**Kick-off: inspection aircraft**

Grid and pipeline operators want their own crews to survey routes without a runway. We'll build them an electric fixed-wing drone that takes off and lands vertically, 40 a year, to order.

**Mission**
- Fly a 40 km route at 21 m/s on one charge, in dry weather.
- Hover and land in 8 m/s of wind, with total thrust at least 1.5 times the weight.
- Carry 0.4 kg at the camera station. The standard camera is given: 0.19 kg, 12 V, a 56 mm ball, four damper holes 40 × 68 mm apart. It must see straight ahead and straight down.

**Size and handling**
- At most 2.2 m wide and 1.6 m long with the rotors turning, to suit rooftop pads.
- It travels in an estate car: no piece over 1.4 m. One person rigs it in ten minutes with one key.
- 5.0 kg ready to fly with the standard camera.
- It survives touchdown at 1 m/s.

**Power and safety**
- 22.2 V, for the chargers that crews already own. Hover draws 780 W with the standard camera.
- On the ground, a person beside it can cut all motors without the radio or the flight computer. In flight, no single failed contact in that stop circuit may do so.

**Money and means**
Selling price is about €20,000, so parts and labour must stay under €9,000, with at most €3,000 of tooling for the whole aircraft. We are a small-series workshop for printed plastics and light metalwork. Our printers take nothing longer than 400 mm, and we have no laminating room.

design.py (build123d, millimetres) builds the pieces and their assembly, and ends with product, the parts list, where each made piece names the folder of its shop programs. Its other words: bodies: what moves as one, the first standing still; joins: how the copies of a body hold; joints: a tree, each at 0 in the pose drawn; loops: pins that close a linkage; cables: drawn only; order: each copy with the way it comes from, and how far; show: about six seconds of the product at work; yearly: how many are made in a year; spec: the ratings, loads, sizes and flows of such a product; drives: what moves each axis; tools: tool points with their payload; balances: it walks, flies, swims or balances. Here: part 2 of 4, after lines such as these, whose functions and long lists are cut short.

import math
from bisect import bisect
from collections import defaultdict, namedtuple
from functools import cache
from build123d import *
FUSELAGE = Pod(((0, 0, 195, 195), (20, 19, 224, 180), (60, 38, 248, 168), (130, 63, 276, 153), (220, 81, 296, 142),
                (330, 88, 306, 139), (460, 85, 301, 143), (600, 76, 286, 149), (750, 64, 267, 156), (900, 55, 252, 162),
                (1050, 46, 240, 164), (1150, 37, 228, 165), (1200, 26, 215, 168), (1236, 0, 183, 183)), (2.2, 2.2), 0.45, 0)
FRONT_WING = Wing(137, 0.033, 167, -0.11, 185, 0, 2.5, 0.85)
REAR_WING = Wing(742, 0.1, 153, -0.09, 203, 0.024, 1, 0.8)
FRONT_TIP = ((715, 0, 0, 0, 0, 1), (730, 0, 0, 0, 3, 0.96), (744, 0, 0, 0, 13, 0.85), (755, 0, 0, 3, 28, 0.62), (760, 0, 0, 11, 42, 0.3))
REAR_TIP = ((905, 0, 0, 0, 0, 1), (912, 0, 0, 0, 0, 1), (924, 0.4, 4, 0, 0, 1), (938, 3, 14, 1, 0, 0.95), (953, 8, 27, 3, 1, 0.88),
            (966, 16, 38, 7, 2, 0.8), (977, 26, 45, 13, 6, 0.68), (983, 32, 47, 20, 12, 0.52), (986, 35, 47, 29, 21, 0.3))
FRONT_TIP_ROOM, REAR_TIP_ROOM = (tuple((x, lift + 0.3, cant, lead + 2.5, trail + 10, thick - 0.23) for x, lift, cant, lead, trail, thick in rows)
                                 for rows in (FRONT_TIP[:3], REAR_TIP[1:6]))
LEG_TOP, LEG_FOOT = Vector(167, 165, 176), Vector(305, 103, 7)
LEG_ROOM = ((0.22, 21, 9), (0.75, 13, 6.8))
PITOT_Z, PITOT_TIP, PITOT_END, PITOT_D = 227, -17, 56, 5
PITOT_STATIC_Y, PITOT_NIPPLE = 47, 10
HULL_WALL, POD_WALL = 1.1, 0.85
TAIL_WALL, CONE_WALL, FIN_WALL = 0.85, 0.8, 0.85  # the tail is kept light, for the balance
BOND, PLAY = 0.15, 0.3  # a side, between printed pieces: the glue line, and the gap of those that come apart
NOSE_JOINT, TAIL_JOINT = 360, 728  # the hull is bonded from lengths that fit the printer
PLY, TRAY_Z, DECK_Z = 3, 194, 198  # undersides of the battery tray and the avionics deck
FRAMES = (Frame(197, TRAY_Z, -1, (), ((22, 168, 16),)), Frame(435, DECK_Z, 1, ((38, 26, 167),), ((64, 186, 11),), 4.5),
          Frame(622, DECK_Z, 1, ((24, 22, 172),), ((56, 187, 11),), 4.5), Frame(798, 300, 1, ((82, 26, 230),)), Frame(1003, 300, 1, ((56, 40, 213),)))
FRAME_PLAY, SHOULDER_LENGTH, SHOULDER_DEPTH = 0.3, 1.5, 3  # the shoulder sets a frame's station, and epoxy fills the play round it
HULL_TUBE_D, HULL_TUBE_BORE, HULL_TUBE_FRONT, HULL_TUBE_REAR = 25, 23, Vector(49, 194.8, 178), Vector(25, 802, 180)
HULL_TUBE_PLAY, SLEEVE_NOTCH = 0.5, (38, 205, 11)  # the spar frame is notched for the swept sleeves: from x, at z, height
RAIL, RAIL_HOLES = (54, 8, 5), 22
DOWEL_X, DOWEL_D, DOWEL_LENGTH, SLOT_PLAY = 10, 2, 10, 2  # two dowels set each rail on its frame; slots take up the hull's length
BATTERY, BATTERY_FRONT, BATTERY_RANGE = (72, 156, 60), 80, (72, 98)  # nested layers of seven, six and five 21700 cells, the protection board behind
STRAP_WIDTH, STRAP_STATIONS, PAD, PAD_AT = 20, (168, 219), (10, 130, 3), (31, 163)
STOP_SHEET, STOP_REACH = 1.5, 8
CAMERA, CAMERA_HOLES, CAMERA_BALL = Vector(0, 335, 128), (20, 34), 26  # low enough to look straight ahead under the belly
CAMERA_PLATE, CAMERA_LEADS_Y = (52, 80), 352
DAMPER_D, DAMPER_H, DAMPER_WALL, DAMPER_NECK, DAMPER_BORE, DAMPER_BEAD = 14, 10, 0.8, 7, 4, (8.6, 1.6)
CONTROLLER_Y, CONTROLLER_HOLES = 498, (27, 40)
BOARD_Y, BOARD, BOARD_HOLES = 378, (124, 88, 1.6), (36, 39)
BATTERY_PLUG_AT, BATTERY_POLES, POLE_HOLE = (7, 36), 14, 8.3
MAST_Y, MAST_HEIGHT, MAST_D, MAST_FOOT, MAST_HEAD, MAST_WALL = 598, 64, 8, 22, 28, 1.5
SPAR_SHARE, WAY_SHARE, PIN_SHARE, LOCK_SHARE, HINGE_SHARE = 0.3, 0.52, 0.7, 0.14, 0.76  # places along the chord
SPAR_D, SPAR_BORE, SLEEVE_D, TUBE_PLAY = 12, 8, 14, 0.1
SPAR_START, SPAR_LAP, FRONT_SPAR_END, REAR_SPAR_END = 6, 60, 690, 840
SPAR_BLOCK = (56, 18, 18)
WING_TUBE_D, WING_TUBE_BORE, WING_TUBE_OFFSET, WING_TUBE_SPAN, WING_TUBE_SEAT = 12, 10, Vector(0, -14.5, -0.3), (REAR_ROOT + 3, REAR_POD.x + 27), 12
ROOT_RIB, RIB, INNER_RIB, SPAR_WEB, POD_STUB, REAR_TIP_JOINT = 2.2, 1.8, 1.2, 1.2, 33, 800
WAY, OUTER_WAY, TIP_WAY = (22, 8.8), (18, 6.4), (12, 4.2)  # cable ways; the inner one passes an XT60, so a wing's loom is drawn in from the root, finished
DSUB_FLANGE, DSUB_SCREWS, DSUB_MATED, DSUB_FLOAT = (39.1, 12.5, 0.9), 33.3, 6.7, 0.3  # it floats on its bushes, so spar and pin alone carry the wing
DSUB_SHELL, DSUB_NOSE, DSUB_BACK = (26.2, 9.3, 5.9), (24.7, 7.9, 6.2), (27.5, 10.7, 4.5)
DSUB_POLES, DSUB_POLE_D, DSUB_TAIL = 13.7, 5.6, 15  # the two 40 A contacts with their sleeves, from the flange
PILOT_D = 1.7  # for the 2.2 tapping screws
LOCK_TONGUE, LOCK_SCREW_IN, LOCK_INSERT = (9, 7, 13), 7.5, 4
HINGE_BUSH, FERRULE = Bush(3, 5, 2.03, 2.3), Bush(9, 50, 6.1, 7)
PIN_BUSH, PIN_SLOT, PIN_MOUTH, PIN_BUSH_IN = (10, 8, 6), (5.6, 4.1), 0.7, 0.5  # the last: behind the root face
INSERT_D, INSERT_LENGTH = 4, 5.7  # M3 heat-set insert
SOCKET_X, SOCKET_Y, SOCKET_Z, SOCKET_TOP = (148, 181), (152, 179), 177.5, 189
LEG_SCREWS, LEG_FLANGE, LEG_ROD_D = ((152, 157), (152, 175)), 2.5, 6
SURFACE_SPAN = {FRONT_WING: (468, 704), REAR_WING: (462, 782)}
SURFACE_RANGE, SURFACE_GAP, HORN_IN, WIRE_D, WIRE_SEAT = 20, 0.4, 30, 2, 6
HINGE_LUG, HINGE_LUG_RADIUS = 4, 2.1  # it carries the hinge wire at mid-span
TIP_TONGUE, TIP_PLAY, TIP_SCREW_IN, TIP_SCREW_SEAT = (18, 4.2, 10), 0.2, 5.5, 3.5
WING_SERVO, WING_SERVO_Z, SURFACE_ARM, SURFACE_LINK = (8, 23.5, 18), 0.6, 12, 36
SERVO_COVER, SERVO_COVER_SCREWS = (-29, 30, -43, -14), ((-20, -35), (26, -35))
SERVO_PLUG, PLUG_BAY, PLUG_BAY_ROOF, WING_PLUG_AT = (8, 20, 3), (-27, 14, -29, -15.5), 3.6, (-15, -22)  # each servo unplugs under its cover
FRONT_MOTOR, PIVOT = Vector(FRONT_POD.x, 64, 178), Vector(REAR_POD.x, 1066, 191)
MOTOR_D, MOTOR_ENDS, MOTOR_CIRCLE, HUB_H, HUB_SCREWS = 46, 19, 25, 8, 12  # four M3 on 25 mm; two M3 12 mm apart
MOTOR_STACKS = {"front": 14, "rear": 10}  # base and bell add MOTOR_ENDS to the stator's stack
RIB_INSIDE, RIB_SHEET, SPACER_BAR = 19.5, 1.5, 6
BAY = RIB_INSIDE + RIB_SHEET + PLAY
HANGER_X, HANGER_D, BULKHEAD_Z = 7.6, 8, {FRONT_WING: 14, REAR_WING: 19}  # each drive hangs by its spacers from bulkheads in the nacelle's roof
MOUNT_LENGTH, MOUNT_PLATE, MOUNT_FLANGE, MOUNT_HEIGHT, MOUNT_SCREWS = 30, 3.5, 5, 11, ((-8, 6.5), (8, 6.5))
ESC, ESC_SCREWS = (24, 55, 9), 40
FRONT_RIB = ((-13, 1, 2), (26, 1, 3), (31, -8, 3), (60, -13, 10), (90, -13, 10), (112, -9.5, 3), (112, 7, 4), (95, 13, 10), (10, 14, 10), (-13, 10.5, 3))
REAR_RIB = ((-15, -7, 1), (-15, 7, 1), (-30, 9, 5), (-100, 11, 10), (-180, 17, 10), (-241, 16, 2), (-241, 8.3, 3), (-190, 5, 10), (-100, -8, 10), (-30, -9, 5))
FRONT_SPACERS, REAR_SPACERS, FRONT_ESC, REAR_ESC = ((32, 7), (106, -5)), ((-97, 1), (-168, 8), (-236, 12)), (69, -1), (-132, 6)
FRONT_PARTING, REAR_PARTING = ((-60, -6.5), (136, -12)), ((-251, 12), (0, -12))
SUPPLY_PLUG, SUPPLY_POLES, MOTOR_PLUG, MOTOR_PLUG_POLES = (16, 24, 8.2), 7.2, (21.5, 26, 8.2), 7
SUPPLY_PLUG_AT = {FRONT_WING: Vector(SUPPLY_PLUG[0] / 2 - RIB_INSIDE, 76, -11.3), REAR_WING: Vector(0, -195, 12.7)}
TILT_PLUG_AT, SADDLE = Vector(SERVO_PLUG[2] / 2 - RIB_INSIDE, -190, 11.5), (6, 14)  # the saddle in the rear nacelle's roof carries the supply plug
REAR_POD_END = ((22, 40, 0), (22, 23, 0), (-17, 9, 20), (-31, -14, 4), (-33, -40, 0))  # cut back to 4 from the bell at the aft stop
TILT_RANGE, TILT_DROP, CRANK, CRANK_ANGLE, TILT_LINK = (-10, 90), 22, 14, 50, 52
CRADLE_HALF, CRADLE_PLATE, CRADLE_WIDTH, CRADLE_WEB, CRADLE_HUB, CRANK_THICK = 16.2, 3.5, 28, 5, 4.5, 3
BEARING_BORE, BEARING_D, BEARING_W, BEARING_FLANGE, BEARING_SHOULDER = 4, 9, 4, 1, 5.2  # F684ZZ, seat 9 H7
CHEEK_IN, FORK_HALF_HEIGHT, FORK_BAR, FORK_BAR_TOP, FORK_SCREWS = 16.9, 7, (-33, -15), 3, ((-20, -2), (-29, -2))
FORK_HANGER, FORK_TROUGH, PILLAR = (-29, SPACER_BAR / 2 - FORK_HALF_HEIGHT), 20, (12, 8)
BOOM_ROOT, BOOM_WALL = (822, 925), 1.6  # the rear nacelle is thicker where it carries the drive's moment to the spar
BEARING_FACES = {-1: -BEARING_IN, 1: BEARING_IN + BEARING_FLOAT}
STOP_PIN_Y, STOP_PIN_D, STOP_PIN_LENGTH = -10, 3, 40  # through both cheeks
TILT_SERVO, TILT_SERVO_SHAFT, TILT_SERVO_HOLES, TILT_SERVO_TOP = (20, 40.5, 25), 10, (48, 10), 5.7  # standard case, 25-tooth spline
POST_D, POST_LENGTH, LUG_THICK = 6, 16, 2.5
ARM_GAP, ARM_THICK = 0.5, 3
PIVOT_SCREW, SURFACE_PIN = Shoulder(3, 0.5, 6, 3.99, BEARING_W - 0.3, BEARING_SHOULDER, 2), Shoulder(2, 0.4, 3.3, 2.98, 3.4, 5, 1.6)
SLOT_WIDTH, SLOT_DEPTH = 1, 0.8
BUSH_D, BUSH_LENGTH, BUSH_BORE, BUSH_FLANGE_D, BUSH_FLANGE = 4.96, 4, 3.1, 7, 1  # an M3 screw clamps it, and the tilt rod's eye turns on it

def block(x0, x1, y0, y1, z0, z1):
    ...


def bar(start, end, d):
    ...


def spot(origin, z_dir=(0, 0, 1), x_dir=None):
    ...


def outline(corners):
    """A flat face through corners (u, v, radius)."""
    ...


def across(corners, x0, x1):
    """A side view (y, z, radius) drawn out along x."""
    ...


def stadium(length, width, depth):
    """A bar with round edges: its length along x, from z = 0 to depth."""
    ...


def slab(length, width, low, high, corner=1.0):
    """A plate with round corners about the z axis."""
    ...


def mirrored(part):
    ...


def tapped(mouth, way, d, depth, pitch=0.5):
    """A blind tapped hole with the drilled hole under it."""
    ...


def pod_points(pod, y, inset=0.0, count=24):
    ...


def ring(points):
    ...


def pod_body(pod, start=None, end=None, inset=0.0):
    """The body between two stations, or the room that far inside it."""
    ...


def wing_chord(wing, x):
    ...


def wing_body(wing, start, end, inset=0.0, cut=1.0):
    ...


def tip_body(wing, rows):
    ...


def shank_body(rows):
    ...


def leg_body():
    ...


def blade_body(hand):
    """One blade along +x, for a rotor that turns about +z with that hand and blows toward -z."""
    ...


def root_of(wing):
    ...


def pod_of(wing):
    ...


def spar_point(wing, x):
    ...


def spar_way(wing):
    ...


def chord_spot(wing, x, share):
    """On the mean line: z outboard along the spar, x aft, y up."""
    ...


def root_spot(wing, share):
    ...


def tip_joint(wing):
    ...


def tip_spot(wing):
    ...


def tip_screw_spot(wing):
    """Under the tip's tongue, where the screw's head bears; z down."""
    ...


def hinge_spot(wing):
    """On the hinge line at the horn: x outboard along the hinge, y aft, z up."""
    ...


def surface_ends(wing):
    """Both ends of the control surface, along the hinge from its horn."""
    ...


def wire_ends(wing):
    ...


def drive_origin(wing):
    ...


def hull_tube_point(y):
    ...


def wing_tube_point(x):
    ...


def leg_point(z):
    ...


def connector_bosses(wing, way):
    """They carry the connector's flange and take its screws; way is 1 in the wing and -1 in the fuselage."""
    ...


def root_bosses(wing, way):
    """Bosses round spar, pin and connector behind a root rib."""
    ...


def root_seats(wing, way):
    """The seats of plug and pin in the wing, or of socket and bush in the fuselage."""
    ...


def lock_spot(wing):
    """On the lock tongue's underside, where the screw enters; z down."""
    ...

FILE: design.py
# ---------------------------------------------------------------- Frames, decks and rails
def frame_plate(frame):
    """A plywood frame in the flat; its y is the aircraft's z."""
    narrow, tube_at = frame.y if frame.seat < 0 else frame.y + PLY, hull_tube_point(frame.y + PLY / 2)
    tubes = ((tube_at.X, tube_at.Z, HULL_TUBE_D + HULL_TUBE_PLAY),) if frame.y < HULL_TUBE_REAR.Y else ()
    dowels = tuple((DOWEL_X, z - RAIL[2] / 2, DOWEL_D + 0.2) for host, _, z in RAILS if host is frame)
    wall = HULL_WALL if frame.y < TAIL_JOINT else TAIL_WALL
    with BuildPart() as plate:
        with BuildSketch():
            add(Face(ring([Vector(p.X, p.Z) for p in pod_points(FUSELAGE, narrow, wall + FRAME_PLAY)])))
            Rectangle(200, frame.top, align=(Align.CENTER, Align.MIN), mode=Mode.INTERSECT)
            for width, height, z in frame.windows:
                with Locations((0, z)):
                    RectangleRounded(width, height, min(height / 2 - 1, 12), mode=Mode.SUBTRACT)
            for x, z, d in frame.holes + tubes + dowels:
                with Locations((x, z), (-x, z)):
                    Circle(d / 2, mode=Mode.SUBTRACT)
            for x, z, _ in frame.holes if frame.slit else ():
                with Locations((x, frame.top), (-x, frame.top)):
                    Rectangle(frame.slit, 2 * (frame.top - z), mode=Mode.SUBTRACT)
            if frame is FRAMES[3]:
                x, z, height = SLEEVE_NOTCH
                with Locations((x + 20, z), (-x - 20, z)):
                    SlotOverall(40, height, mode=Mode.SUBTRACT)
        extrude(amount=PLY)
    return plate.part


def make_nose_frame():
    return frame_plate(FRAMES[0])


def make_bay_frame():
    return frame_plate(FRAMES[1])


def make_aft_frame():
    return frame_plate(FRAMES[2])


def make_spar_frame():
    return frame_plate(FRAMES[3])


def make_fin_frame():
    return frame_plate(FRAMES[4])


RAILS = ((FRAMES[0], 1, TRAY_Z), (FRAMES[1], -1, TRAY_Z), (FRAMES[1], 1, DECK_Z), (FRAMES[2], -1, DECK_Z))  # its frame, its side (1 is aft), its top
RAIL_STATIONS = [frame.y + PLY / 2 + way * (PLY + RAIL[1]) / 2 for frame, way, _ in RAILS]
TRAY_RAILS, DECK_RAILS = RAIL_STATIONS[:2], RAIL_STATIONS[2:]


def four(x, y, about_y=0):
    return [(a * x, about_y + b * y) for a in (1, -1) for b in (1, -1)]


@cache
def make_rail():
    with BuildPart() as rail:
        Box(*RAIL, align=(Align.CENTER, Align.CENTER, Align.MAX))
        with GridLocations(2 * RAIL_HOLES, 0, 2, 1):
            Hole(1.5)
        with Locations(Plane.XZ), Locations((DOWEL_X, -RAIL[2] / 2), (-DOWEL_X, -RAIL[2] / 2)):
            Hole(DOWEL_D / 2 + 0.05)
    return rail.part


def rail_slots(first, last):
    """Cuts two slots for a rail's screws, which may lie anywhere between two stations."""
    with Locations((RAIL_HOLES, (first + last) / 2), (-RAIL_HOLES, (first + last) / 2)):
        SlotCenterToCenter(last - first, 3.4, rotation=90, mode=Mode.SUBTRACT)


def damper_holes(places):
    with Locations(*places):
        Circle(DAMPER_NECK / 2, mode=Mode.SUBTRACT)


def make_avionics_deck():
    start, end = FRAMES[1].y + 1, FRAMES[2].y + PLY
    with BuildPart() as deck:
        with BuildSketch():
            with Locations((0, (start + end) / 2)):
                RectangleRounded(2 * CONTROLLER_HOLES[0] + 14, end - start, 4)
            damper_holes(four(*CONTROLLER_HOLES, CONTROLLER_Y))
            with Locations((RAIL_HOLES, DECK_RAILS[0]), (-RAIL_HOLES, DECK_RAILS[0])):
                Circle(1.7, mode=Mode.SUBTRACT)
            rail_slots(DECK_RAILS[1] - SLOT_PLAY, DECK_RAILS[1] + SLOT_PLAY)
            with Locations((0, CONTROLLER_Y)):
                RectangleRounded(36, 84, 10, mode=Mode.SUBTRACT)
            with Locations((0, MAST_Y)):
                Circle(MAST_D / 2 + BOND, mode=Mode.SUBTRACT)
        extrude(amount=PLY)
    return deck.part


def make_receiver_mast():
    bore, r, head = MAST_D / 2 - MAST_WALL, MAST_D / 2, MAST_HEIGHT - MAST_WALL
    with BuildPart() as mast:
        with BuildSketch(Plane.XZ):
            Polygon((bore, -PLY), (r - LEAD_IN, -PLY), (r, LEAD_IN - PLY), (r, 0), (MAST_FOOT / 2, 0), (MAST_FOOT / 2, MAST_WALL), (r + 2, MAST_WALL), (r, 7),
                    (r, head - 3), (r + 2, head), (MAST_HEAD / 2, head), (MAST_HEAD / 2, MAST_HEIGHT), (bore, MAST_HEIGHT), align=None)
        revolve(axis=Axis.Z)
    return mast.part


def make_controller_tray():
    with BuildPart() as tray:
        with BuildSketch():
            RectangleRounded(2 * CONTROLLER_HOLES[0] + 14, 2 * CONTROLLER_HOLES[1] + 14, 7)
            RectangleRounded(24, 56, 8, mode=Mode.SUBTRACT)
            damper_holes(four(*CONTROLLER_HOLES))
        extrude(amount=PLY)
    return tray.part


def make_battery_tray():
    """It carries the battery and the power board, and under them the radio and the camera."""
    edge, wide = BATTERY[0] / 2 + 3, BOARD_HOLES[0] + 6
    half = ((28, BATTERY_RANGE[0] - STOP_REACH - 7, 4), (edge, 102, 15), (edge, 310, 15), (wide, 330, 15), (wide, FRAMES[1].y - 0.5, 4))
    with BuildPart() as tray:
        with BuildSketch():
            add(outline(half + tuple((-x, y, r) for x, y, r in half[::-1])))
            with Locations(*((x, y) for x in (edge, -edge) for y in STRAP_STATIONS)):
                RectangleRounded(6, STRAP_WIDTH + 2, 1, mode=Mode.SUBTRACT)
            damper_holes(four(*CAMERA_HOLES, CAMERA.Y))
            with Locations(*four(*BOARD_HOLES, BOARD_Y), (RAIL_HOLES, TRAY_RAILS[1]), (-RAIL_HOLES, TRAY_RAILS[1])):
                Circle(1.7, mode=Mode.SUBTRACT)
            rail_slots(TRAY_RAILS[0] - SLOT_PLAY, TRAY_RAILS[0] + SLOT_PLAY)
            for reach in (-STOP_REACH, BATTERY[1] + STOP_REACH):  # each stop slides on a loose rail, to set the balance
                rail_slots(*(y + reach for y in BATTERY_RANGE))
            for y, width, length in ((178, 44, 30), (252, 30, 76), (400, 52, 44)):
                with Locations((0, y)):
                    RectangleRounded(width, length, 10, mode=Mode.SUBTRACT)
            with Locations((0, CAMERA_LEADS_Y)):
                Circle(10, mode=Mode.SUBTRACT)
        extrude(amount=PLY)
    return tray.part


STOP_WIDTH, STOP_FOOT, STOP_HEIGHT = RAIL[0], STOP_REACH + 5, 16


@cache
def make_battery_stop():
    t = STOP_SHEET
    with BuildPart() as stop:
        with BuildSketch(Plane.YZ):
            add(outline(((0, 0, 2 * t), (STOP_FOOT, 0, 0), (STOP_FOOT, t, 0), (t, t, t), (t, STOP_HEIGHT, 0), (0, STOP_HEIGHT, 0))))
        extrude(amount=STOP_WIDTH / 2, both=True)
        with Locations((RAIL_HOLES, STOP_REACH, t), (-RAIL_HOLES, STOP_REACH, t)):
            Hole(1.7)
    return stop.part


def spar_block_bores():
    """Mouth and floor of each sleeve's seat, about the block's middle."""
    middle = spar_block_centre()
    return [tuple(Vector(side * p.X, p.Y, p.Z) - middle for p in (spar_point(REAR_WING, SPAR_BLOCK[0] / 2), spar_point(REAR_WING, SPAR_START - 1)))
            for side in (1, -1)]


def spar_block_centre():
    return Vector(0, FRAMES[3].y - SPAR_BLOCK[1] / 2, round(spar_point(REAR_WING, SPAR_BLOCK[0] / 4).Z))


def make_spar_block():
    with BuildPart() as joiner:
        Box(*SPAR_BLOCK)
        add([bar(mouth + (mouth - floor) * 0.1, floor, SLEEVE_D + 0.1) for mouth, floor in spar_block_bores()], mode=Mode.SUBTRACT)
    return joiner.part


def make_power_board():
    with BuildPart() as board:
        with BuildSketch():
            RectangleRounded(*BOARD[:2], 3)
            with Locations(*four(*BOARD_HOLES)):
                Circle(1.6, mode=Mode.SUBTRACT)
            with Locations(BATTERY_PLUG_AT), GridLocations(BATTERY_POLES, 0, 2, 1):
                Circle(POLE_HOLE / 2, mode=Mode.SUBTRACT)
        extrude(amount=BOARD[2])
    return board.part


# ---------------------------------------------------------------- Wing panels, built to port
def ribs(*stations):
    return [block(x - INNER_RIB / 2, x + INNER_RIB / 2, 0, 1000, 150, 260) for x in stations]


def spar_hole(wing, start, end, d):
    return bar(spar_point(wing, start), spar_point(wing, end), d - TUBE_PLAY + 2 * BOND)


def spar_webs(wing, start, end, d):
    """Upright webs that bond both skins to the spar; they leave a glue line, so that the ribs alone locate it."""
    web = block(-20, 20, -SPAR_WEB / 2, SPAR_WEB / 2, 0, end - start)
    return list((spot(spar_point(wing, start), spar_way(wing), (0, 0, 1)) * web - spar_hole(wing, start - 1, end + 1, d + BOND)).solids())


def cable_way(wing, x, start, end, grow=0.0, size=WAY):
    """A slot through the rib at x, from start to end along the spar."""
    return chord_spot(wing, x, WAY_SHARE) * Pos(0, 0, start) * stadium(size[0] + 2 * grow, size[1] + 2 * grow, end - start)


SPIGOT_WALL, SPIGOT_LENGTH = 1, 5


def socket_outline(grow=0.0):
    """The leg socket seen from above: a block for the leg, and behind it a lug round the spar."""
    (x0, x1), y0, back = SOCKET_X, SOCKET_Y[0], spar_point(FRONT_WING, 0).Y + SPAR_D / 2 + 2
    return outline(((x0 - grow, y0 - grow, 4), (x1 + grow, y0 - grow, 4), (x1 + grow, back + grow, 2), (x0 - grow, back + grow, 2)))


def wing_tube_hole():
    return bar(wing_tube_point(WING_TUBE_SPAN[0]), wing_tube_point(WING_TUBE_SPAN[1] + 1), WING_TUBE_D + 2 * BOND)


SOCKET_LUG_TOP = 193.3


def socket_body(grow=0.0, below=0.0):
    whole = Solid.extrude(socket_outline(grow).moved(Pos(0, 0, SOCKET_Z - below)), (0, 0, SOCKET_LUG_TOP - SOCKET_Z + below + grow))
    return whole - block(0, 200, 100, SOCKET_Y[1] - grow, SOCKET_TOP + grow, 200)


def inner_ribs(wing):
    return SOCKET_X[1] + 1.5 if wing is FRONT_WING else 180, 280


@cache
def inner_panel(wing):
    root, end = root_of(wing), pod_of(wing).x - POD_STUB
    wide, high, long = LOCK_TONGUE
    stations = inner_ribs(wing)
    kept = ribs(*stations) + root_bosses(wing, 1) + spar_webs(wing, root, end, SPAR_D)
    if wing is FRONT_WING:
        kept += [socket_body(1.6, 10), block(SOCKET_X[0] - 1.6, SOCKET_X[1] + 1.6, SOCKET_Y[1] - 1.6, spar_point(wing, 0).Y + SPAR_D / 2, SOCKET_TOP, 210)]
    else:
        kept.append(bar(wing_tube_point(root), wing_tube_point(WING_TUBE_SPAN[0] + WING_TUBE_SEAT), WING_TUBE_D + 8))
    with BuildPart() as panel:
        add(wing_body(wing, root, end))
        add(wing_body(wing, root + ROOT_RIB, end - RIB, wing.skin, 0.94) - kept, mode=Mode.SUBTRACT)
        add([root_spot(wing, LOCK_SHARE) * across(((-high / 2, 1.5, 0), (-high / 2, 1 - long, 0), (1 - high / 2, -long, 0), (high / 2 - 1, -long, 0),
                                                    (high / 2, 1 - long, 0), (high / 2, 1.5, 0)), -wide / 2, wide / 2),
             cable_way(wing, end, -1, SPIGOT_LENGTH, SPIGOT_WALL), *connector_bosses(wing, 1)])
        add([spar_hole(wing, root - 2, end + 2, SPAR_D), *root_seats(wing, 1), *(cable_way(wing, x, -8, 8) for x in (*stations, end)),
             lock_spot(wing) * bar((0, 0, 0), (0, 0, -high), 3.4)], mode=Mode.SUBTRACT)
        add(socket_body(BOND, 10) if wing is FRONT_WING else wing_tube_hole(), mode=Mode.SUBTRACT)
    return panel.part


def nose_radius(wing, along):
    """Half the wing's thickness on the hinge line, that far from the horn."""
    return 0.0342 * wing_chord(wing, SURFACE_SPAN[wing][0] + HORN_IN + along) + 0.38


def hinge_cone(wing, start, end, grow):
    cone = Solid.make_cone(nose_radius(wing, start) + grow, nose_radius(wing, end) + grow, end - start, Plane((start, 0, 0), x_dir=(0, 1, 0), z_dir=(1, 0, 0)))
    return hinge_spot(wing) * cone


def hinge_lug(wing, gap=0.0, flare=0):
    """The panel's lug round the wire, or with a gap and a flare the room that it needs in the surface."""
    middle, half, r, turn = sum(surface_ends(wing)) / 2, HINGE_LUG / 2 + gap, HINGE_LUG_RADIUS + gap, math.radians(flare)
    front, back = r / math.cos(turn) + 6 * math.tan(turn), r / math.cos(turn) - r * math.tan(turn)
    return hinge_spot(wing) * across(((-6, -front, 0), (r, -back, r), (r, back, r), (-6, front, 0)), middle - half, middle + half)


def bush_seat(mouth, way):
    """The pocket of a hinge bush, along the hinge."""
    return bar((mouth - way, 0, 0), (mouth + way * HINGE_BUSH.length, 0, 0), HINGE_BUSH.d + 0.1)


def servo_cover_zone(wing, grow=0.0):
    x0, x1, y0, y1 = SERVO_COVER
    plan = outline(((x0 - grow, y0 - grow, 3), (x1 + grow, y0 - grow, 3), (x1 + grow, y1 + grow, 3), (x0 - grow, y1 + grow, 3)))
    return hinge_spot(wing) * Solid.extrude(plan.moved(Pos(0, 0, WING_SERVO_Z - WING_SERVO[0] / 2)), (0, 0, -10))


SERVO_FACE = ARM_THICK + ARM_GAP  # from the linkage's inboard face, along the hinge
SERVO_NOSE = 5.75  # from the shaft to the front of the case
SERVO_SCREW_Z = -5.2


@cache
def outer_panel(wing):
    start, front = pod_of(wing).x + POD_STUB, wing is FRONT_WING
    end, hinge = tip_joint(wing), hinge_spot(wing)
    first, last = surface_ends(wing)
    stations = (590, FRONT_SPAR_END - 6) if front else (610, 705)
    x0, x1, y0, y1 = SERVO_COVER
    thick, long, high = WING_SERVO
    floor, nose = WING_SERVO_Z - thick / 2, -SURFACE_LINK - SERVO_NOSE
    with BuildPart() as panel:
        add(wing_body(wing, start, end))
        add([cable_way(wing, start, -SPIGOT_LENGTH, 1, SPIGOT_WALL, OUTER_WAY), cable_way(wing, end, -1, TIP_TONGUE[2], size=TIP_TONGUE)])
        add(wing_body(wing, start + RIB, end - 3, wing.skin, 0.7) - ribs(*stations) - spar_webs(wing, start, stations[-1] if front else end, SPAR_BORE)
            - hinge * block(x0 - 1.45, x1 + 1.45, y0 - 1.45, y1 + 1.45, -20, 20), mode=Mode.SUBTRACT)
        add([spar_hole(wing, start - 2, FRONT_SPAR_END + 1 if front else end + 2, SPAR_BORE), cable_way(wing, start, -8, 8, size=OUTER_WAY),
             *(cable_way(wing, x, -8, 8, size=TIP_WAY) for x in stations), tip_screw_spot(wing) * bar((0, 0, 0), (0, 0, -8), PILOT_D)], mode=Mode.SUBTRACT)
        add(hinge * block(first - SURFACE_GAP, last + SURFACE_GAP, -2.6, 50, -20, 20), mode=Mode.SUBTRACT)
        add(hinge_cone(wing, first - SURFACE_GAP, last + SURFACE_GAP, 0.5), mode=Mode.SUBTRACT)
        add(hinge_lug(wing))
        add(servo_cover_zone(wing, PLAY), mode=Mode.SUBTRACT)
        add([hinge * tool for tool in (
            bar((wire_ends(wing)[0] - PLAY, 0, 0), (wire_ends(wing)[1], 0, 0), WIRE_D + 0.1),
            *(bush_seat(x + out * SURFACE_GAP, out) for x, out in ((first, -1), (last, 1))),
            block(SERVO_FACE - BOND, SERVO_FACE + high + BOND, nose - BOND, nose + long + BOND, floor - 1, floor + thick),
            block(SERVO_COVER_SCREWS[0][0] + 3, SERVO_FACE, nose, PLUG_BAY[2] + 1, floor - 1, floor + thick),
            block(*PLUG_BAY, floor - 1, PLUG_BAY_ROOF),
            block(x0 - 3, x0 + 3, WING_PLUG_AT[1] - 4.5, WING_PLUG_AT[1] + 4.5, PLUG_BAY_ROOF - 4, PLUG_BAY_ROOF),  # the harness' socket passes here
            *(bar((x, y, floor - 1), (x, y, 5), PILOT_D) for x, y in SERVO_COVER_SCREWS))], mode=Mode.SUBTRACT)
    return panel.part


@cache
def servo_cover(wing):
    x, hinge = SURFACE_SPAN[wing][0] + HORN_IN, hinge_spot(wing)
    with BuildPart() as cover:
        add(wing_body(wing, x - 40, x + 50) & servo_cover_zone(wing))
        add(hinge * block(-0.7, ARM_THICK + 0.7, -SURFACE_LINK - 8, -SURFACE_LINK + 7, -12, 0), mode=Mode.SUBTRACT)
        add([hinge * bar((u, v, -12), (u, v, z), d) for u, v in SERVO_COVER_SCREWS for z, d in ((0, 2.4), (SERVO_SCREW_Z, 4.6))], mode=Mode.SUBTRACT)
    return cover.part


HORN_TANG = (4.5, 13, 0.4)  # from, to, top

@cache
def control_surface(wing):
    hinge, (first, last), (x0, x1) = hinge_spot(wing), surface_ends(wing), SURFACE_SPAN[wing]
    middle = (first + last) / 2
    knuckles = [hinge * block(a, b, -10, y, -10, 10)
                for a, b, y in ((first - 2, first + 6, 3), (last - 6, last + 2, 3), (-2, ARM_THICK + 2, 40), (middle - 6, middle + 6, 4))]
    with BuildPart() as surface:
        add(wing_body(wing, x0 - 10, x1 + 10) & hinge * block(first, last, 0, 50, -20, 20))
        add(hinge_cone(wing, first, last, -0.15))
        add((wing_body(wing, x0 - 10, x1 + 10, wing.skin, 0.92) & hinge * block(first - 1, last + 1, 1.8, 50, -20, 20)) - knuckles, mode=Mode.SUBTRACT)
        add(hinge_cone(wing, first - 1, last + 1, -1.1) - knuckles, mode=Mode.SUBTRACT)
        add([hinge * bar((first - 1, 0, 0), (last + 1, 0, 0), WIRE_D + 0.2), hinge_lug(wing, SURFACE_GAP, SURFACE_RANGE + 2),
             hinge * bush_seat(first, 1), hinge * bush_seat(last, -1),
             hinge * block(-BOND, ARM_THICK + BOND, HORN_TANG[0] - BOND, HORN_TANG[1] + BOND, -10, HORN_TANG[2])], mode=Mode.SUBTRACT)
    return surface.part


@cache
def wing_tip(wing):
    """It plugs on the panel's tongue and over the hinge wire's end, and one screw from below holds it; its seam is a hairline."""
    start, (wide, high, long) = tip_joint(wing), TIP_TONGUE
    wire, screw = chord_spot(wing, start, HINGE_SHARE), tip_screw_spot(wing)
    kept = [tip_spot(wing) * block(-wide / 2 - 1.5, wide / 2 + 1.5, -10, 10, -2, long), wire * block(-3, 3, -10, 10, -2, WIRE_SEAT + 2.5)]
    with BuildPart() as tip:
        if wing is FRONT_WING:
            add(tip_body(wing, FRONT_TIP))
            add(tip_body(wing, FRONT_TIP_ROOM) - [block(start - 1, start + RIB, 0, 1000, 150, 260), *kept], mode=Mode.SUBTRACT)
        else:
            end = REAR_TIP[0][0]
            add(wing_body(wing, start, end))
            add(tip_body(wing, REAR_TIP))
            add(wing_body(wing, start + RIB, end - 1, wing.skin, 0.9) - (ribs(REAR_SPAR_END - 6) + kept), mode=Mode.SUBTRACT)
            add(tip_body(wing, REAR_TIP_ROOM), mode=Mode.SUBTRACT)
            add([spar_hole(wing, start - 2, REAR_SPAR_END + 1, SPAR_BORE), cable_way(wing, REAR_SPAR_END - 6, -4, 4, size=TIP_WAY),
                 cable_way(wing, end, -4, 10, size=TIP_WAY)], mode=Mode.SUBTRACT)
        add([tip_spot(wing) * Pos(0, TIP_PLAY, -2) * stadium(wide + 2 * TIP_PLAY, high + 2 * TIP_PLAY, long + 3),  # the tongue lies on its floor
             hinge_spot(wing) * bar((wire_ends(wing)[1] - WIRE_SEAT - 2, 0, 0), (wire_ends(wing)[1] + BOND, 0, 0), WIRE_D + 1),
             screw * bar((0, 0, 1), (0, 0, -7.1), 2.4), screw * bar((0, 0, 0), (0, 0, 5), 4.6)], mode=Mode.SUBTRACT)
    return tip.part


# ---------------------------------------------------------------- Nacelles, built to port
def spacers_of(wing):
    return FRONT_SPACERS if wing is FRONT_WING else REAR_SPACERS


def hanger_spots(wing):
    """On the upper faces of the spacers and of the fork's bar, where the drive is screwed to its nacelle; z down."""
    hangers = [(x, y, z) for y, z in spacers_of(wing) for x in (HANGER_X, -HANGER_X)] + [(0, *FORK_HANGER)] * (wing is REAR_WING)
    return [spot(drive_origin(wing) + (x, y, z + SPACER_BAR / 2), (0, 0, -1)) for x, y, z in hangers]


def cover_seats(wing):
    """Under the two spacers next to the motor, in the drive's own frame."""
    return [Vector(0, y, z - SPACER_BAR / 2) for y, z in spacers_of(wing)[:2]]


def under_parting(wing, grow=0.0):
    """The belly of a nacelle, which comes off as its cover."""
    (y0, z0), (y1, z1) = FRONT_PARTING if wing is FRONT_WING else REAR_PARTING
    return Pos(drive_origin(wing)) * across(((y0 - grow, z0, 0), (y0 - grow, -50, 0), (y1 + grow, -50, 0), (y1 + grow, z1, 0)), -30, 30)


def pod_end_cut():
    return Pos(PIVOT) * across(REAR_POD_END + ((60, -40, 0), (60, 40, 0)), -30, 30)


@cache
def nacelle(wing):
    """A nacelle with its own short length of wing; the joints beside it are filled and painted."""
    pod, origin, hangers = pod_of(wing), Pos(drive_origin(wing)), hanger_spots(wing)
    stubs = [sorted((pod.x + way * BAY, pod.x + way * POD_STUB)) for way in (1, -1)]
    bosses = [at * bar((0, 0, 0), (0, 0, -35), HANGER_D) for at in hangers[:2 * len(spacers_of(wing))]]
    stations, kept = [y for y, _ in spacers_of(wing)], [wing_body(wing, a, b, 0.3, 0.88) for a, b in stubs]
    bulkhead = lambda y: origin * block(-30, 30, y - RIB / 2, y + RIB / 2, BULKHEAD_Z[wing], 40)
    if wing is REAR_WING:
        stations.append(FORK_HANGER[0])
        kept.append(block(pod.x - 30, pod.x + 30, *BOOM_ROOT, 160, 230) - pod_body(pod, inset=BOOM_WALL))
        bosses += [origin * Pos(0, *FORK_HANGER) * slab(*PILLAR, SPACER_BAR / 2, 40, 3),
                   origin * Pos(SUPPLY_PLUG_AT[wing]) * slab(*SADDLE, SUPPLY_PLUG[2] / 2, 25)]
    with BuildPart() as shell:
        add(pod_body(pod))
        add(wing_body(wing, pod.x - POD_STUB, pod.x + POD_STUB))
        add(pod_body(pod, inset=POD_WALL) - kept, mode=Mode.SUBTRACT)
        add(wing_body(wing, pod.x - BAY, pod.x + BAY, wing.skin if wing is FRONT_WING else BOOM_WALL, 0.92), mode=Mode.SUBTRACT)
        add([bulkhead(y) & pod_body(pod, inset=0.5) for y in stations])
        if wing is REAR_WING:  # next to the spar the wing's skin is the roof, and the bulkhead reaches up to it
            add(bulkhead(min(stations)) & wing_body(wing, pod.x - BAY - RIB / 2, pod.x + BAY + RIB / 2, 0.5, 0.92))
        add([boss & pod_body(pod, inset=0.5) for boss in bosses])
        add([at * bar((0, 0, 0), (0, 0, -INSERT_LENGTH - 1), INSERT_D) for at in hangers], mode=Mode.SUBTRACT)
        add([wing_body(wing, a + RIB, b - RIB, 1.15, 0.85) for a, b in stubs], mode=Mode.SUBTRACT)
        add([spar_hole(wing, pod.x - POD_STUB - 2, pod.x + POD_STUB + 2, SPAR_D),
             *(cable_way(wing, pod.x + way * POD_STUB, *sorted((way * 2, -way * 14)), SPIGOT_WALL + BOND, size) for way, size in ((1, OUTER_WAY), (-1, WAY)))],
            mode=Mode.SUBTRACT)
        add(under_parting(wing, PLAY), mode=Mode.SUBTRACT)
        if wing is REAR_WING:
            add([pod_end_cut(), wing_tube_hole()], mode=Mode.SUBTRACT)
    return shell.part


COVER_BOSS_FLOOR = 2.5


@cache
def nacelle_cover(wing):
    pod, origin = pod_of(wing), drive_origin(wing)
    seats = [origin + seat for seat in cover_seats(wing)]
    vents = (FRONT_ESC if wing is FRONT_WING else REAR_ESC)[0]
    with BuildPart() as cover:
        add(pod_body(pod) & under_parting(wing))
        add(pod_body(pod, inset=POD_WALL), mode=Mode.SUBTRACT)
        add([bar(seat, seat - (0, 0, 30), 9) & pod_body(pod, inset=0.5) for seat in seats])
        add([bar(seat - (0, 0, top), seat - (0, 0, 30), d) for seat in seats for top, d in ((0, 3.4), (COVER_BOSS_FLOOR, 6.4))], mode=Mode.SUBTRACT)
        with BuildSketch(Plane(origin)):  # cooling and drain slots under the controller
            with Locations((0, vents)), GridLocations(8, 0, 3, 1):
                SlotOverall(36, 3, rotation=90)
            if wing is FRONT_WING:
                Circle(MOTOR_D / 2 + 1)
        extrude(amount=30, both=True, mode=Mode.SUBTRACT)
        if wing is REAR_WING:
            add(pod_end_cut(), mode=Mode.SUBTRACT)
    return cover.part


def make_port_front_inner_panel():
    return inner_panel(FRONT_WING)


def make_starboard_front_inner_panel():
    return mirrored(inner_panel(FRONT_WING))


def make_port_front_outer_panel():
    return outer_panel(FRONT_WING)


def make_starboard_front_outer_panel():
    return mirrored(outer_panel(FRONT_WING))


def make_port_rear_inner_panel():
    return inner_panel(REAR_WING)


def make_starboard_rear_inner_panel():
    return mirrored(inner_panel(REAR_WING))


def make_port_rear_outer_panel():
    return outer_panel(REAR_WING)


def make_starboard_rear_outer_panel():
    return mirrored(outer_panel(REAR_WING))


def make_port_elevator():
    return control_surface(FRONT_WING)


def make_starboard_elevator():
    return mirrored(control_surface(FRONT_WING))


def make_port_aileron():
    return control_surface(REAR_WING)


def make_starboard_aileron():
    return mirrored(control_surface(REAR_WING))


def make_port_front_servo_cover():
    return servo_cover(FRONT_WING)


def make_starboard_front_servo_cover():
    return mirrored(servo_cover(FRONT_WING))


def make_port_rear_servo_cover():
    return servo_cover(REAR_WING)


def make_starboard_rear_servo_cover():
    return mirrored(servo_cover(REAR_WING))


def make_port_front_nacelle():
    return nacelle(FRONT_WING)


def make_starboard_front_nacelle():
    return mirrored(nacelle(FRONT_WING))


def make_port_rear_nacelle():
    return nacelle(REAR_WING)


def make_starboard_rear_nacelle():
    return mirrored(nacelle(REAR_WING))


def make_port_wing_tip():
    return wing_tip(REAR_WING)


def make_starboard_wing_tip():
    return mirrored(wing_tip(REAR_WING))


def make_port_front_wing_tip():
    return wing_tip(FRONT_WING)


def make_starboard_front_wing_tip():
    return mirrored(wing_tip(FRONT_WING))


def make_front_nacelle_cover():
    return nacelle_cover(FRONT_WING)


def make_rear_nacelle_cover():
    return nacelle_cover(REAR_WING)


# ---------------------------------------------------------------- Legs
# A ferrule holds eight diameters of the rod and plugs into the socket. Landing at 1 m/s gives 120 N and 18 N m a leg:
# 210 MPa in the ferrule, and in the rod 700 MPa of bending and 26 MPa of shear, half of what it bears
LEG_ROD_TOP, LEG_ROD_FOOT = SOCKET_TOP - 3.5, 20
LEG_WAY = (LEG_FOOT - LEG_TOP).normalized()
FERRULE_END = leg_point(LEG_ROD_TOP) + LEG_WAY * FERRULE.length


@cache
def make_port_leg():
    (x0, x1), (y0, y1) = SOCKET_X, SOCKET_Y
    with BuildPart() as leg:
        add(leg_body())
        with BuildSketch(Plane.XY.offset(SOCKET_Z)):
            add(outline(((x0 + 0.5, y0 + 1.5, 4), (x1 - 3, y0 + 1.5, 6), (x1 - 3, y1 - 0.5, 4), (x0 + 0.5, y1 - 0.5, 4))))
            with Locations(*LEG_SCREWS):
                Circle(1.7, mode=Mode.SUBTRACT)
        extrude(amount=-LEG_FLANGE)
        add(bar(leg_point(SOCKET_TOP), leg_point(LEG_ROD_FOOT - 1), LEG_ROD_D + 2 * BOND), mode=Mode.SUBTRACT)
        add(shank_body(LEG_ROOM), mode=Mode.SUBTRACT)
        add(bar(leg_point(SOCKET_TOP), FERRULE_END, FERRULE.d + 2 * BOND), mode=Mode.SUBTRACT)
        add(bar(leg_point(SOCKET_TOP), leg_point(-5), 3), mode=Mode.SUBTRACT)  # powder and spare glue leave here
    return leg.part


def make_starboard_leg():
    return mirrored(make_port_leg())


LEG_THREAD = 7


@cache
def make_port_leg_socket():
    with BuildPart() as socket:
        add(socket_body())
        add([bar(spar_point(FRONT_WING, SOCKET_X[0] - 1), spar_point(FRONT_WING, SOCKET_X[1] + 1), SPAR_D),
             bar(leg_point(SOCKET_Z - 4), leg_point(SOCKET_TOP + 4), FERRULE.d + 0.1)], mode=Mode.SUBTRACT)
        add([tool for x, y in LEG_SCREWS for tool in tapped((x, y, SOCKET_Z), (0, 0, 1), 3, LEG_THREAD)], mode=Mode.SUBTRACT)
    return socket.part


def make_starboard_leg_socket():
    return mirrored(make_port_leg_socket())


# ---------------------------------------------------------------- Drive frames and tilt joint
MOTOR_HOLES = four(*[MOTOR_CIRCLE / 2 / math.sqrt(2)] * 2)
SERVO_MIDDLE = -TILT_LINK + TILT_SERVO_SHAFT - TILT_SERVO[1] / 2
SERVO_POSTS = [(SERVO_MIDDLE + y, z) for y, z in four(TILT_SERVO_HOLES[0] / 2, TILT_SERVO_HOLES[1] / 2)]
CRANK_WAY = Vector(0, math.cos(math.radians(CRANK_ANGLE)), math.sin(math.radians(CRANK_ANGLE)))
CRANK_IN = CRADLE_HALF - CRANK_THICK
CUTTER_RADIUS = 3.5


def esc_holes(wing):
    y, z = FRONT_ESC if wing is FRONT_WING else REAR_ESC
    return [(y - ESC_SCREWS / 2, z), (y + ESC_SCREWS / 2, z)]


def nacelle_rib(wing, corners, holes, windows):
    spar = spar_point(wing, pod_of(wing).x) - drive_origin(wing)
    with BuildPart() as rib:
        with BuildSketch(Plane.YZ):
            add(outline(corners))
            with Locations((spar.Y, spar.Z)):
                Circle(SPAR_D / 2 + PLAY, mode=Mode.SUBTRACT)
            with Locations(*holes, *spacers_of(wing), *esc_holes(wing)):
                Circle(1.7, mode=Mode.SUBTRACT)
            for y, z, length, height in windows:
                with Locations((y, z)):
                    SlotOverall(length, height, mode=Mode.SUBTRACT)
        extrude(amount=RIB_SHEET / 2, both=True)
    return rib.part


@cache
def make_front_rib():
    return nacelle_rib(FRONT_WING, FRONT_RIB, MOUNT_SCREWS, ((FRONT_ESC[0], 2, 29, 13),))


@cache
def make_rear_rib():
    return nacelle_rib(REAR_WING, REAR_RIB, (*FORK_SCREWS, *SERVO_POSTS), ((SERVO_MIDDLE, 0, 36, 9), (REAR_ESC[0], REAR_ESC[1] - 1, 28, 7)))


SPACER_THREAD = 7


@cache
def make_rib_spacer():
    with BuildPart() as spacer:
        Box(2 * RIB_INSIDE, SPACER_BAR, SPACER_BAR)
        Hole(1.5)
        with GridLocations(2 * HANGER_X, 0, 2, 1):
            Hole(1.7)
        add([tool for side in (1, -1) for tool in tapped((side * RIB_INSIDE, 0, 0), (-side, 0, 0), 3, SPACER_THREAD)], mode=Mode.SUBTRACT)
    return spacer.part


@cache
def make_motor_mount():
    with BuildPart() as mount:
        with BuildSketch():
            RectangleRounded(2 * RIB_INSIDE, MOUNT_LENGTH, 2)
            Circle(4, mode=Mode.SUBTRACT)
            with Locations(*MOTOR_HOLES):
                Circle(1.6, mode=Mode.SUBTRACT)
        extrude(amount=MOUNT_HEIGHT)
        with BuildSketch(Plane.XY.offset(MOUNT_PLATE)):
            Rectangle(2 * (RIB_INSIDE - MOUNT_FLANGE), MOUNT_LENGTH + 2)
        extrude(amount=MOUNT_HEIGHT, mode=Mode.SUBTRACT)
        with Locations(Plane.YZ.offset(RIB_INSIDE)), Locations(*MOUNT_SCREWS):
            Hole(1.5)
    return mount.part


FORK_THREAD, LEAD_IN = 6, 0.3
FORK_TROUGH_FLOOR = FORK_HANGER[1] + SPACER_BAR / 2


def fork_profile():
    r = FORK_HALF_HEIGHT
    return outline(((FORK_BAR[0], -r, 1), (r, -r, r), (r, r, r), (FORK_BAR[0], r, 1)))


def fork_gap():
    return outline(((-CHEEK_IN, FORK_BAR[1], 3), (CHEEK_IN, FORK_BAR[1], 3), (CHEEK_IN, 20, 0), (-CHEEK_IN, 20, 0)))


@cache
def make_tilt_fork():
    with BuildPart() as fork:
        with BuildSketch(Plane.YZ):
            add(fork_profile())
            Circle(BEARING_D / 2, mode=Mode.SUBTRACT)
        extrude(amount=RIB_INSIDE, both=True)
        chamfer([e for e in fork.edges().filter_by(GeomType.CIRCLE) if abs(e.radius - BEARING_D / 2) < 0.01], LEAD_IN)
        extrude(fork_gap(), FORK_HALF_HEIGHT, both=True, mode=Mode.SUBTRACT)
        add(block(-CHEEK_IN, CHEEK_IN, FORK_BAR[0] - 1, FORK_BAR[1] + 4, FORK_BAR_TOP, 10), mode=Mode.SUBTRACT)  # room for the pushrod
        add(block(-FORK_TROUGH / 2, FORK_TROUGH / 2, FORK_BAR[0] - 1, FORK_BAR[1] + 4, FORK_TROUGH_FLOOR, 10), mode=Mode.SUBTRACT)  # seat of the pillar
        with Locations((0, FORK_HANGER[0], FORK_TROUGH_FLOOR)):
            Hole(1.7)
        add(bar((-RIB_INSIDE, STOP_PIN_Y, 0), (RIB_INSIDE, STOP_PIN_Y, 0), STOP_PIN_D + 0.1), mode=Mode.SUBTRACT)
        add([tool for side in (1, -1) for y, z in FORK_SCREWS for tool in tapped((side * RIB_INSIDE, y, z), (-side, 0, 0), 3, FORK_THREAD)], mode=Mode.SUBTRACT)
    return fork.part


def cradle_foot(half):
    """The motor plate's side view, from the front side of a web of that half width round to its aft side."""
    edge, top = CRADLE_WIDTH / 2, CRADLE_PLATE - TILT_DROP
    return ((-half, top, CUTTER_RADIUS), (-edge, top, 0), (-edge, -TILT_DROP, 0), (edge, -TILT_DROP, 0), (edge, top, 0), (half, top, CUTTER_RADIUS))


def cradle_profile():
    web, hub = CRADLE_WEB / 2, CRADLE_HUB
    return outline(cradle_foot(web) + ((web, -7, CUTTER_RADIUS), (hub, -3, 3), (hub, hub, hub), (-hub, hub, hub), (-hub, -3, 3), (-web, -7, CUTTER_RADIUS)))


def crank_profile():
    """The crank is a straight bar through the pivot; its upper flank meets the stop pin 3 degrees past each end of the range."""
    skirt, r, (c, s) = 10, CRADLE_HUB, (CRANK_WAY.Y, CRANK_WAY.Z)
    tip = CRANK + r
    return outline(cradle_foot(skirt) + ((skirt, (skirt * s - r) / c, CUTTER_RADIUS), (tip * c + r * s, tip * s - r * c, r), (tip * c - r * s, tip * s + r * c, r),
                                         (-skirt, (r - skirt * s) / c, 3)))


CRADLE_THREAD, CLIP_RECESS = 7, (7, 1.5)


@cache
def make_tilt_cradle():
    with BuildPart() as cradle:
        with BuildSketch(Plane.YZ.offset(-CRADLE_HALF)):
            add(cradle_profile())
        extrude(amount=CRADLE_HALF + CRANK_IN)
        with BuildSketch(Plane.YZ.offset(CRANK_IN)):
            add(crank_profile())
            with Locations((CRANK * CRANK_WAY.Y, CRANK * CRANK_WAY.Z)):
                Circle(1.5, mode=Mode.SUBTRACT)
        extrude(amount=CRANK_THICK)
        with BuildSketch(Plane.YZ.offset(BEARING_FACES[-1])):  # bosses that bear on the inner rings only
            Circle(BEARING_SHOULDER / 2)
        extrude(amount=BEARING_FACES[1] - BEARING_FACES[-1])
        add([tool for side, x in BEARING_FACES.items() for tool in tapped((x, 0, 0), (-side, 0, 0), PIVOT_SCREW.thread, CRADLE_THREAD)], mode=Mode.SUBTRACT)
        with BuildSketch(Plane.XY.offset(-TILT_DROP)):
            with Locations(*MOTOR_HOLES):
                Circle(1.6)
        extrude(amount=CRADLE_PLATE + 1, mode=Mode.SUBTRACT)
        add(bar((0, 0, -TILT_DROP), (0, 0, CLIP_RECESS[1] - TILT_DROP), CLIP_RECESS[0]), mode=Mode.SUBTRACT)
    return cradle.part


def thread_relief(size):
    """Diameter and width of the groove between a shoulder screw's thread and its shoulder."""
    return size.thread - 1.3 * size.pitch, 0.9


def shoulder_screw(size):
    """Its origin is under the head, and the shank points to -z."""
    neck, width = thread_relief(size)
    tip, r = -size.length - size.tip, size.thread / 2
    with BuildPart() as screw:
        with BuildSketch(Plane.XZ):
            Polygon((0, tip), (r - LEAD_IN, tip), (r, tip + LEAD_IN), (r, -size.length - width), (neck / 2, -size.length - width), (neck / 2, -size.length),
                    (size.d / 2, -size.length), (size.d / 2, 0), (size.head / 2, 0), (size.head / 2, size.high), (0, size.high), align=None)
        revolve(axis=Axis.Z)
        with Locations((0, 0, size.high)):
            Box(size.head + 1, SLOT_WIDTH, 2 * SLOT_DEPTH, mode=Mode.SUBTRACT)
    return screw.part


@cache
def make_pivot_screw():
    return shoulder_screw(PIVOT_SCREW)


@cache
def make_tilt_link_bush():
    """Its origin is under the flange, and the barrel points to -z."""
    bore, r, flange = BUSH_BORE / 2, BUSH_D / 2, BUSH_FLANGE_D / 2
    with BuildPart() as bush:
        with BuildSketch(Plane.XZ):
            Polygon((bore, -BUSH_LENGTH), (r - LEAD_IN / 2, -BUSH_LENGTH), (r, LEAD_IN / 2 - BUSH_LENGTH), (r, 0), (flange, 0), (flange, BUSH_FLANGE),
                    (bore, BUSH_FLANGE), align=None)
        revolve(axis=Axis.Z)
    return bush.part


@cache
def make_surface_link_pin():
    return shoulder_screw(SURFACE_PIN)


@cache
def make_post():
    with BuildPart() as post:
        Cylinder(POST_D / 2, POST_LENGTH, align=(Align.CENTER, Align.CENTER, Align.MIN))
        chamfer(post.edges().filter_by(GeomType.CIRCLE), LEAD_IN)
        Hole(1.5)
    return post.part


@cache
def make_horn():
    front, back, top = HORN_TANG
    with BuildPart() as horn:
        with BuildSketch(Plane.YZ):
            add(outline(((front, top, 0), (front, -5, 1), (-6, -SURFACE_ARM, 2.5), (1, -SURFACE_ARM - 5, 2.5), (back, -5, 2), (back, top, 0))))
            with Locations((0, -SURFACE_ARM)):
                Circle(SURFACE_PIN.thread / 2, mode=Mode.SUBTRACT)
        extrude(amount=ARM_THICK / 2, both=True)
    return horn.part


def plain_bush(size):
    """Its mouth is at the top, z = 0."""
    with BuildPart() as bush:
        Cylinder(size.d / 2, size.length, align=DOWN)
        CounterSinkHole(size.bore / 2, size.mouth / 2, counter_sink_angle=90)
    return bush.part


@cache
def make_pin_bush():
    """Its mouth is at the top, z = 0; its flats clock the slot in the hull's pocket."""
    with BuildPart() as bush:
        Box(*PIN_BUSH, align=DOWN)
        with BuildSketch():
            SlotOverall(*PIN_SLOT)
        extrude(amount=-PIN_BUSH[2], mode=Mode.SUBTRACT)
        chamfer(bush.faces().sort_by(Axis.Z)[-1].inner_wires()[0].edges(), PIN_MOUTH)
    return bush.part


@cache
def make_hinge_bush():
    """Potted on the waxed wire, one each side of the gap at both ends of a surface; with the link pins they leave 0.5 degrees of play."""
    return plain_bush(HINGE_BUSH)


@cache
def make_leg_ferrule():
    return plain_bush(FERRULE)


def hinge_wire(wing):
    start, end = wire_ends(wing)
    with BuildPart() as wire:
        Cylinder(WIRE_D / 2, end - start, align=(Align.CENTER, Align.CENTER, Align.MIN))
    return wire.part


@cache
def make_elevator_wire():
    return hinge_wire(FRONT_WING)


@cache
def make_aileron_wire():
    return hinge_wire(REAR_WING)


UP = (Align.CENTER, Align.CENTER, Align.MIN)
DOWN = (Align.CENTER, Align.CENTER, Align.MAX)


@cache
def tube(d, length, bore=0):
    with BuildPart() as piece:
        Cylinder(d / 2, length, align=UP)
        chamfer(piece.edges().filter_by(GeomType.CIRCLE), LEAD_IN)
        if bore:
            Hole(bore / 2)
    return piece.part


@cache
def threaded_rod(d, length):
    with BuildPart() as rod:
        Cylinder(d / 2, length, align=DOWN)
    return rod.part


@cache
def button_screw(length):
    """ISO 7380, M3."""
    with BuildPart() as screw:
        with BuildSketch(Plane.XZ):
            Polygon((0, -length), (1.5, -length), (1.5, 0), (2.85, 0), (2.85, 0.25), (2.5, 0.75), (1.3, 1.65), (0, 1.65), align=None)
        revolve(axis=Axis.Z)
        with BuildSketch(Plane.XY.offset(1.65)):
            RegularPolygon(1, 6, major_radius=False)
        extrude(amount=-1, mode=Mode.SUBTRACT)
    return screw.part


@cache
def tapping_screw(length):
    with BuildPart() as screw:
        with BuildSketch(Plane.XZ):
            Polygon((0, -length), (0.2, -length), (1.1, 1.8 - length), (1.1, 0), (2.1, 0), (2.1, 1), (1.4, 1.8), (0, 1.8), align=None)
        revolve(axis=Axis.Z)
    return screw.part


@cache
def nut(d, flats, high):
    with BuildPart() as piece:
        with BuildSketch():
            RegularPolygon(flats / 2, 6, major_radius=False)
            Circle(d / 2, mode=Mode.SUBTRACT)
        extrude(amount=high)
    return piece.part


@cache
def insert(length):
    with BuildPart() as piece:
        Cylinder(INSERT_D / 2, length, align=DOWN)
        Hole(1.5)
    return piece.part


@cache
def make_bearing_outer_ring():
    with BuildPart() as outer:
        Cylinder(BEARING_D / 2 - 0.01, BEARING_W, align=UP)  # drawn 0.02 under its 9 mm, for the film of retaining compound
        with Locations((0, 0, BEARING_W)):
            Cylinder(5.15, BEARING_FLANGE, align=DOWN)
        Hole(2.9)
    return outer.part


def motor_seat(end):
    """From the motor's base to its propeller."""
    return MOTOR_STACKS[end] + MOTOR_ENDS


@cache
def motor_stator(end):
    """The base, with four M3 on a 25 mm circle, faces +z."""
    with BuildPart() as stator:
        Cylinder(20, 5, align=DOWN)
        Cylinder(7, MOTOR_STACKS[end] + 9, align=DOWN)
        with BuildSketch(Plane.XY.offset(-8)):
            Circle(13)
            with PolarLocations(15.5, 18):
                Rectangle(7, 3.4)
        extrude(amount=-MOTOR_STACKS[end])
        CounterBoreHole(2.03, 3.5, 2)
        with Locations(*MOTOR_HOLES):
            Hole(1.5, 5)
    return stator.part


@cache
def motor_rotor(end):
    r, seat = MOTOR_D / 2, -motor_seat(end)
    with BuildPart() as rotor:
        with BuildSketch(Plane.XZ):
            Polygon((0, -0.8), (3, -0.8), (3, -1.95), (2, -1.95), (2, seat + 9.95), (5, seat + 9.95), (5, seat + 7), (19.5, seat + 7), (19.5, -6), (r, -6),
                    (r, seat + 7), (r - 4, seat + 3.5), (9, seat + 3), (9, seat), (2, seat), (2, seat - 4), (0, seat - 4), align=None)
        revolve(axis=Axis.Z)
        with BuildSketch(Plane.XY.offset(seat + 8)):
            with PolarLocations(14.5, 6):
                SlotOverall(11, 6, rotation=90)
        extrude(amount=-6, mode=Mode.SUBTRACT)
        add([bar((x, 0, seat), (x, 0, seat + 6), 3) for x in (HUB_SCREWS / 2, -HUB_SCREWS / 2)], mode=Mode.SUBTRACT)
    return rotor.part


def propeller(hand):
    """Two folding blades on their pins, drawn spread and as one solid."""
    with BuildPart() as prop:
        with BuildSketch():
            SlotOverall(64, 15)
            Circle(10)
        extrude(amount=HUB_H / 2, both=True)
        add([blade_body(hand), blade_body(hand).rotate(Axis.Z, 180)])
        with GridLocations(50, 0, 2, 1):
            Cylinder(3, HUB_H + 3)
        Hole(2.02)
        with GridLocations(HUB_SCREWS, 0, 2, 1):
            Hole(1.6)
    return prop.part


@cache
def make_left_hand_propeller():
    return propeller(-1)


@cache
def make_right_hand_propeller():
    return propeller(1)


@cache
def make_speed_controller():
    """Its heat sink has two M3 in the side at x = 0."""
    with BuildPart() as esc:
        Box(*ESC, align=(Align.MIN, Align.CENTER, Align.CENTER))
        with Locations((ESC[0] / 2, 0, -ESC[2] / 2)), GridLocations(4, 0, 4, 1):
            Box(1.6, ESC[1], 4, mode=Mode.SUBTRACT)
        add([bar((0, y, 0), (5.5, y, 0), 3) for y in (ESC_SCREWS / 2, -ESC_SCREWS / 2)], mode=Mode.SUBTRACT)
    return esc.part


LUG_DOWN = TILT_SERVO_TOP + RIB_INSIDE - POST_LENGTH  # from the servo's top face to the underside of its lugs


@cache
def make_tilt_servo():
    middle = SERVO_MIDDLE + TILT_LINK
    with BuildPart() as servo:
        with BuildSketch():
            with Locations((0, middle)):
                RectangleRounded(*TILT_SERVO[:2], 1.5)
        extrude(amount=-TILT_SERVO[2])
        with BuildSketch(Plane.XY.offset(-LUG_DOWN)):
            with Locations((0, middle)):
                RectangleRounded(18, 54.5, 2)
            with Locations(*four(TILT_SERVO_HOLES[1] / 2, TILT_SERVO_HOLES[0] / 2, middle)):  # the eyelets that come with it
                Circle(1.7, mode=Mode.SUBTRACT)
        extrude(amount=LUG_THICK)
        Hole(3.03, 6)
    return servo.part


@cache
def make_wing_servo():
    with BuildPart() as servo:
        with Locations((0, WING_SERVO[1] / 2 - SERVO_NOSE)):
            Box(*WING_SERVO, align=DOWN)
        Hole(2.03, 6)
    return servo.part


@cache
def servo_arm(length, shaft, width, thread):
    """A servo's output shaft with its arm along +y."""
    with BuildPart() as arm:
        with BuildSketch(Plane.XY.offset(ARM_GAP)):
            with Locations((0, length / 2)):
                SlotCenterToCenter(length, width, rotation=90)
            with Locations((0, length)):
                Circle(thread / 2, mode=Mode.SUBTRACT)
        extrude(amount=ARM_THICK)
        with Locations((0, 0, ARM_GAP)):
            Cylinder(shaft / 2, 6 + ARM_GAP - 0.05, align=DOWN)
    return arm.part


RodEnd = namedtuple("RodEnd", "eye outside wide neck shank length thread")
TILT_ROD_END, SURFACE_ROD_END = RodEnd(5, 9, 3.6, 11, 5, 20, 3), RodEnd(3, 6, 3, 2, 3.2, 13, 2)
TILT_ROD, SURFACE_ROD = 25, 20


@cache
def rod_end(size):
    """The eye's axis is x; the shank points to +y."""
    with BuildPart() as end:
        with BuildSketch(Plane.YZ):
            Circle(size.outside / 2)
            Rectangle(size.neck + 1, size.wide - 0.4, align=(Align.MIN, Align.CENTER))
        extrude(amount=size.wide / 2, both=True)
        add(bar((0, size.neck, 0), (0, size.length, 0), size.shank))
        add([bar((-3, 0, 0), (3, 0, 0), size.eye), bar((0, size.length - 8, 0), (0, size.length, 0), size.thread)], mode=Mode.SUBTRACT)
    return end.part


def d_shape(length, height):
    """The D-sub's keyed outline, its flanks at 10 degrees."""
    a, b, lean = length / 2, height / 2, math.tan(math.radians(10))
    return outline(((-a + (height - 2.5) * lean, -b, 2.5), (a - (height - 2.5) * lean, -b, 2.5), (a + 2.5 * lean, b, 2.5), (-a - 2.5 * lean, b, 2.5)))


@cache
def root_connector(male):
    """Its flange lies on z = 0 and it mates toward +z; the pins and the float bushes are left undrawn."""
    front, flange = DSUB_SHELL if male else DSUB_NOSE, DSUB_FLANGE[2]
    with BuildPart() as connector:
        with BuildSketch():
            RectangleRounded(*DSUB_FLANGE[:2], 1)
            with GridLocations(DSUB_SCREWS, 0, 2, 1):
                Circle(1.2, mode=Mode.SUBTRACT)
        extrude(amount=flange)
        with BuildSketch(Plane.XY.offset(flange)):
            add(d_shape(*front[:2]))
            if male:
                add(d_shape(front[0] - 0.9, front[1] - 0.9), mode=Mode.SUBTRACT)
        extrude(amount=front[2])
        extrude(d_shape(*DSUB_BACK[:2]), -DSUB_BACK[2])
        with GridLocations(DSUB_POLES, 0, 2, 1):
            Cylinder(DSUB_POLE_D / 2, DSUB_TAIL, align=DOWN)
    return connector.part


@cache
def inline_plug(width, length, height):
    """Along y, keyed by two chamfered edges; plug and socket are drawn as one."""
    with BuildPart() as plug:
        Box(width, length, height)
        chamfer(plug.edges().filter_by(Axis.Y).group_by(Axis.X)[-1], 2)
    return plug.part


STATIC_WAY = Vector(-1, 1, 0).normalized()


def make_pitot():
    """Along z from its tip; total pressure leaves at its end, static pressure by the slanted nipple."""
    root = Vector(0, 0, PITOT_STATIC_Y - PITOT_TIP)
    with BuildPart() as pitot:
        Cylinder(PITOT_D / 2, PITOT_END - PITOT_TIP - 6, align=UP)
        fillet(pitot.edges().filter_by(GeomType.CIRCLE).sort_by(Axis.Z)[0], 1.6)
        Cylinder(1.5, PITOT_END - PITOT_TIP, align=UP)
        add(bar(root, root + Vector(STATIC_WAY.X, 0, STATIC_WAY.Y) * PITOT_NIPPLE, 3))
        Hole(0.75)
    return pitot.part
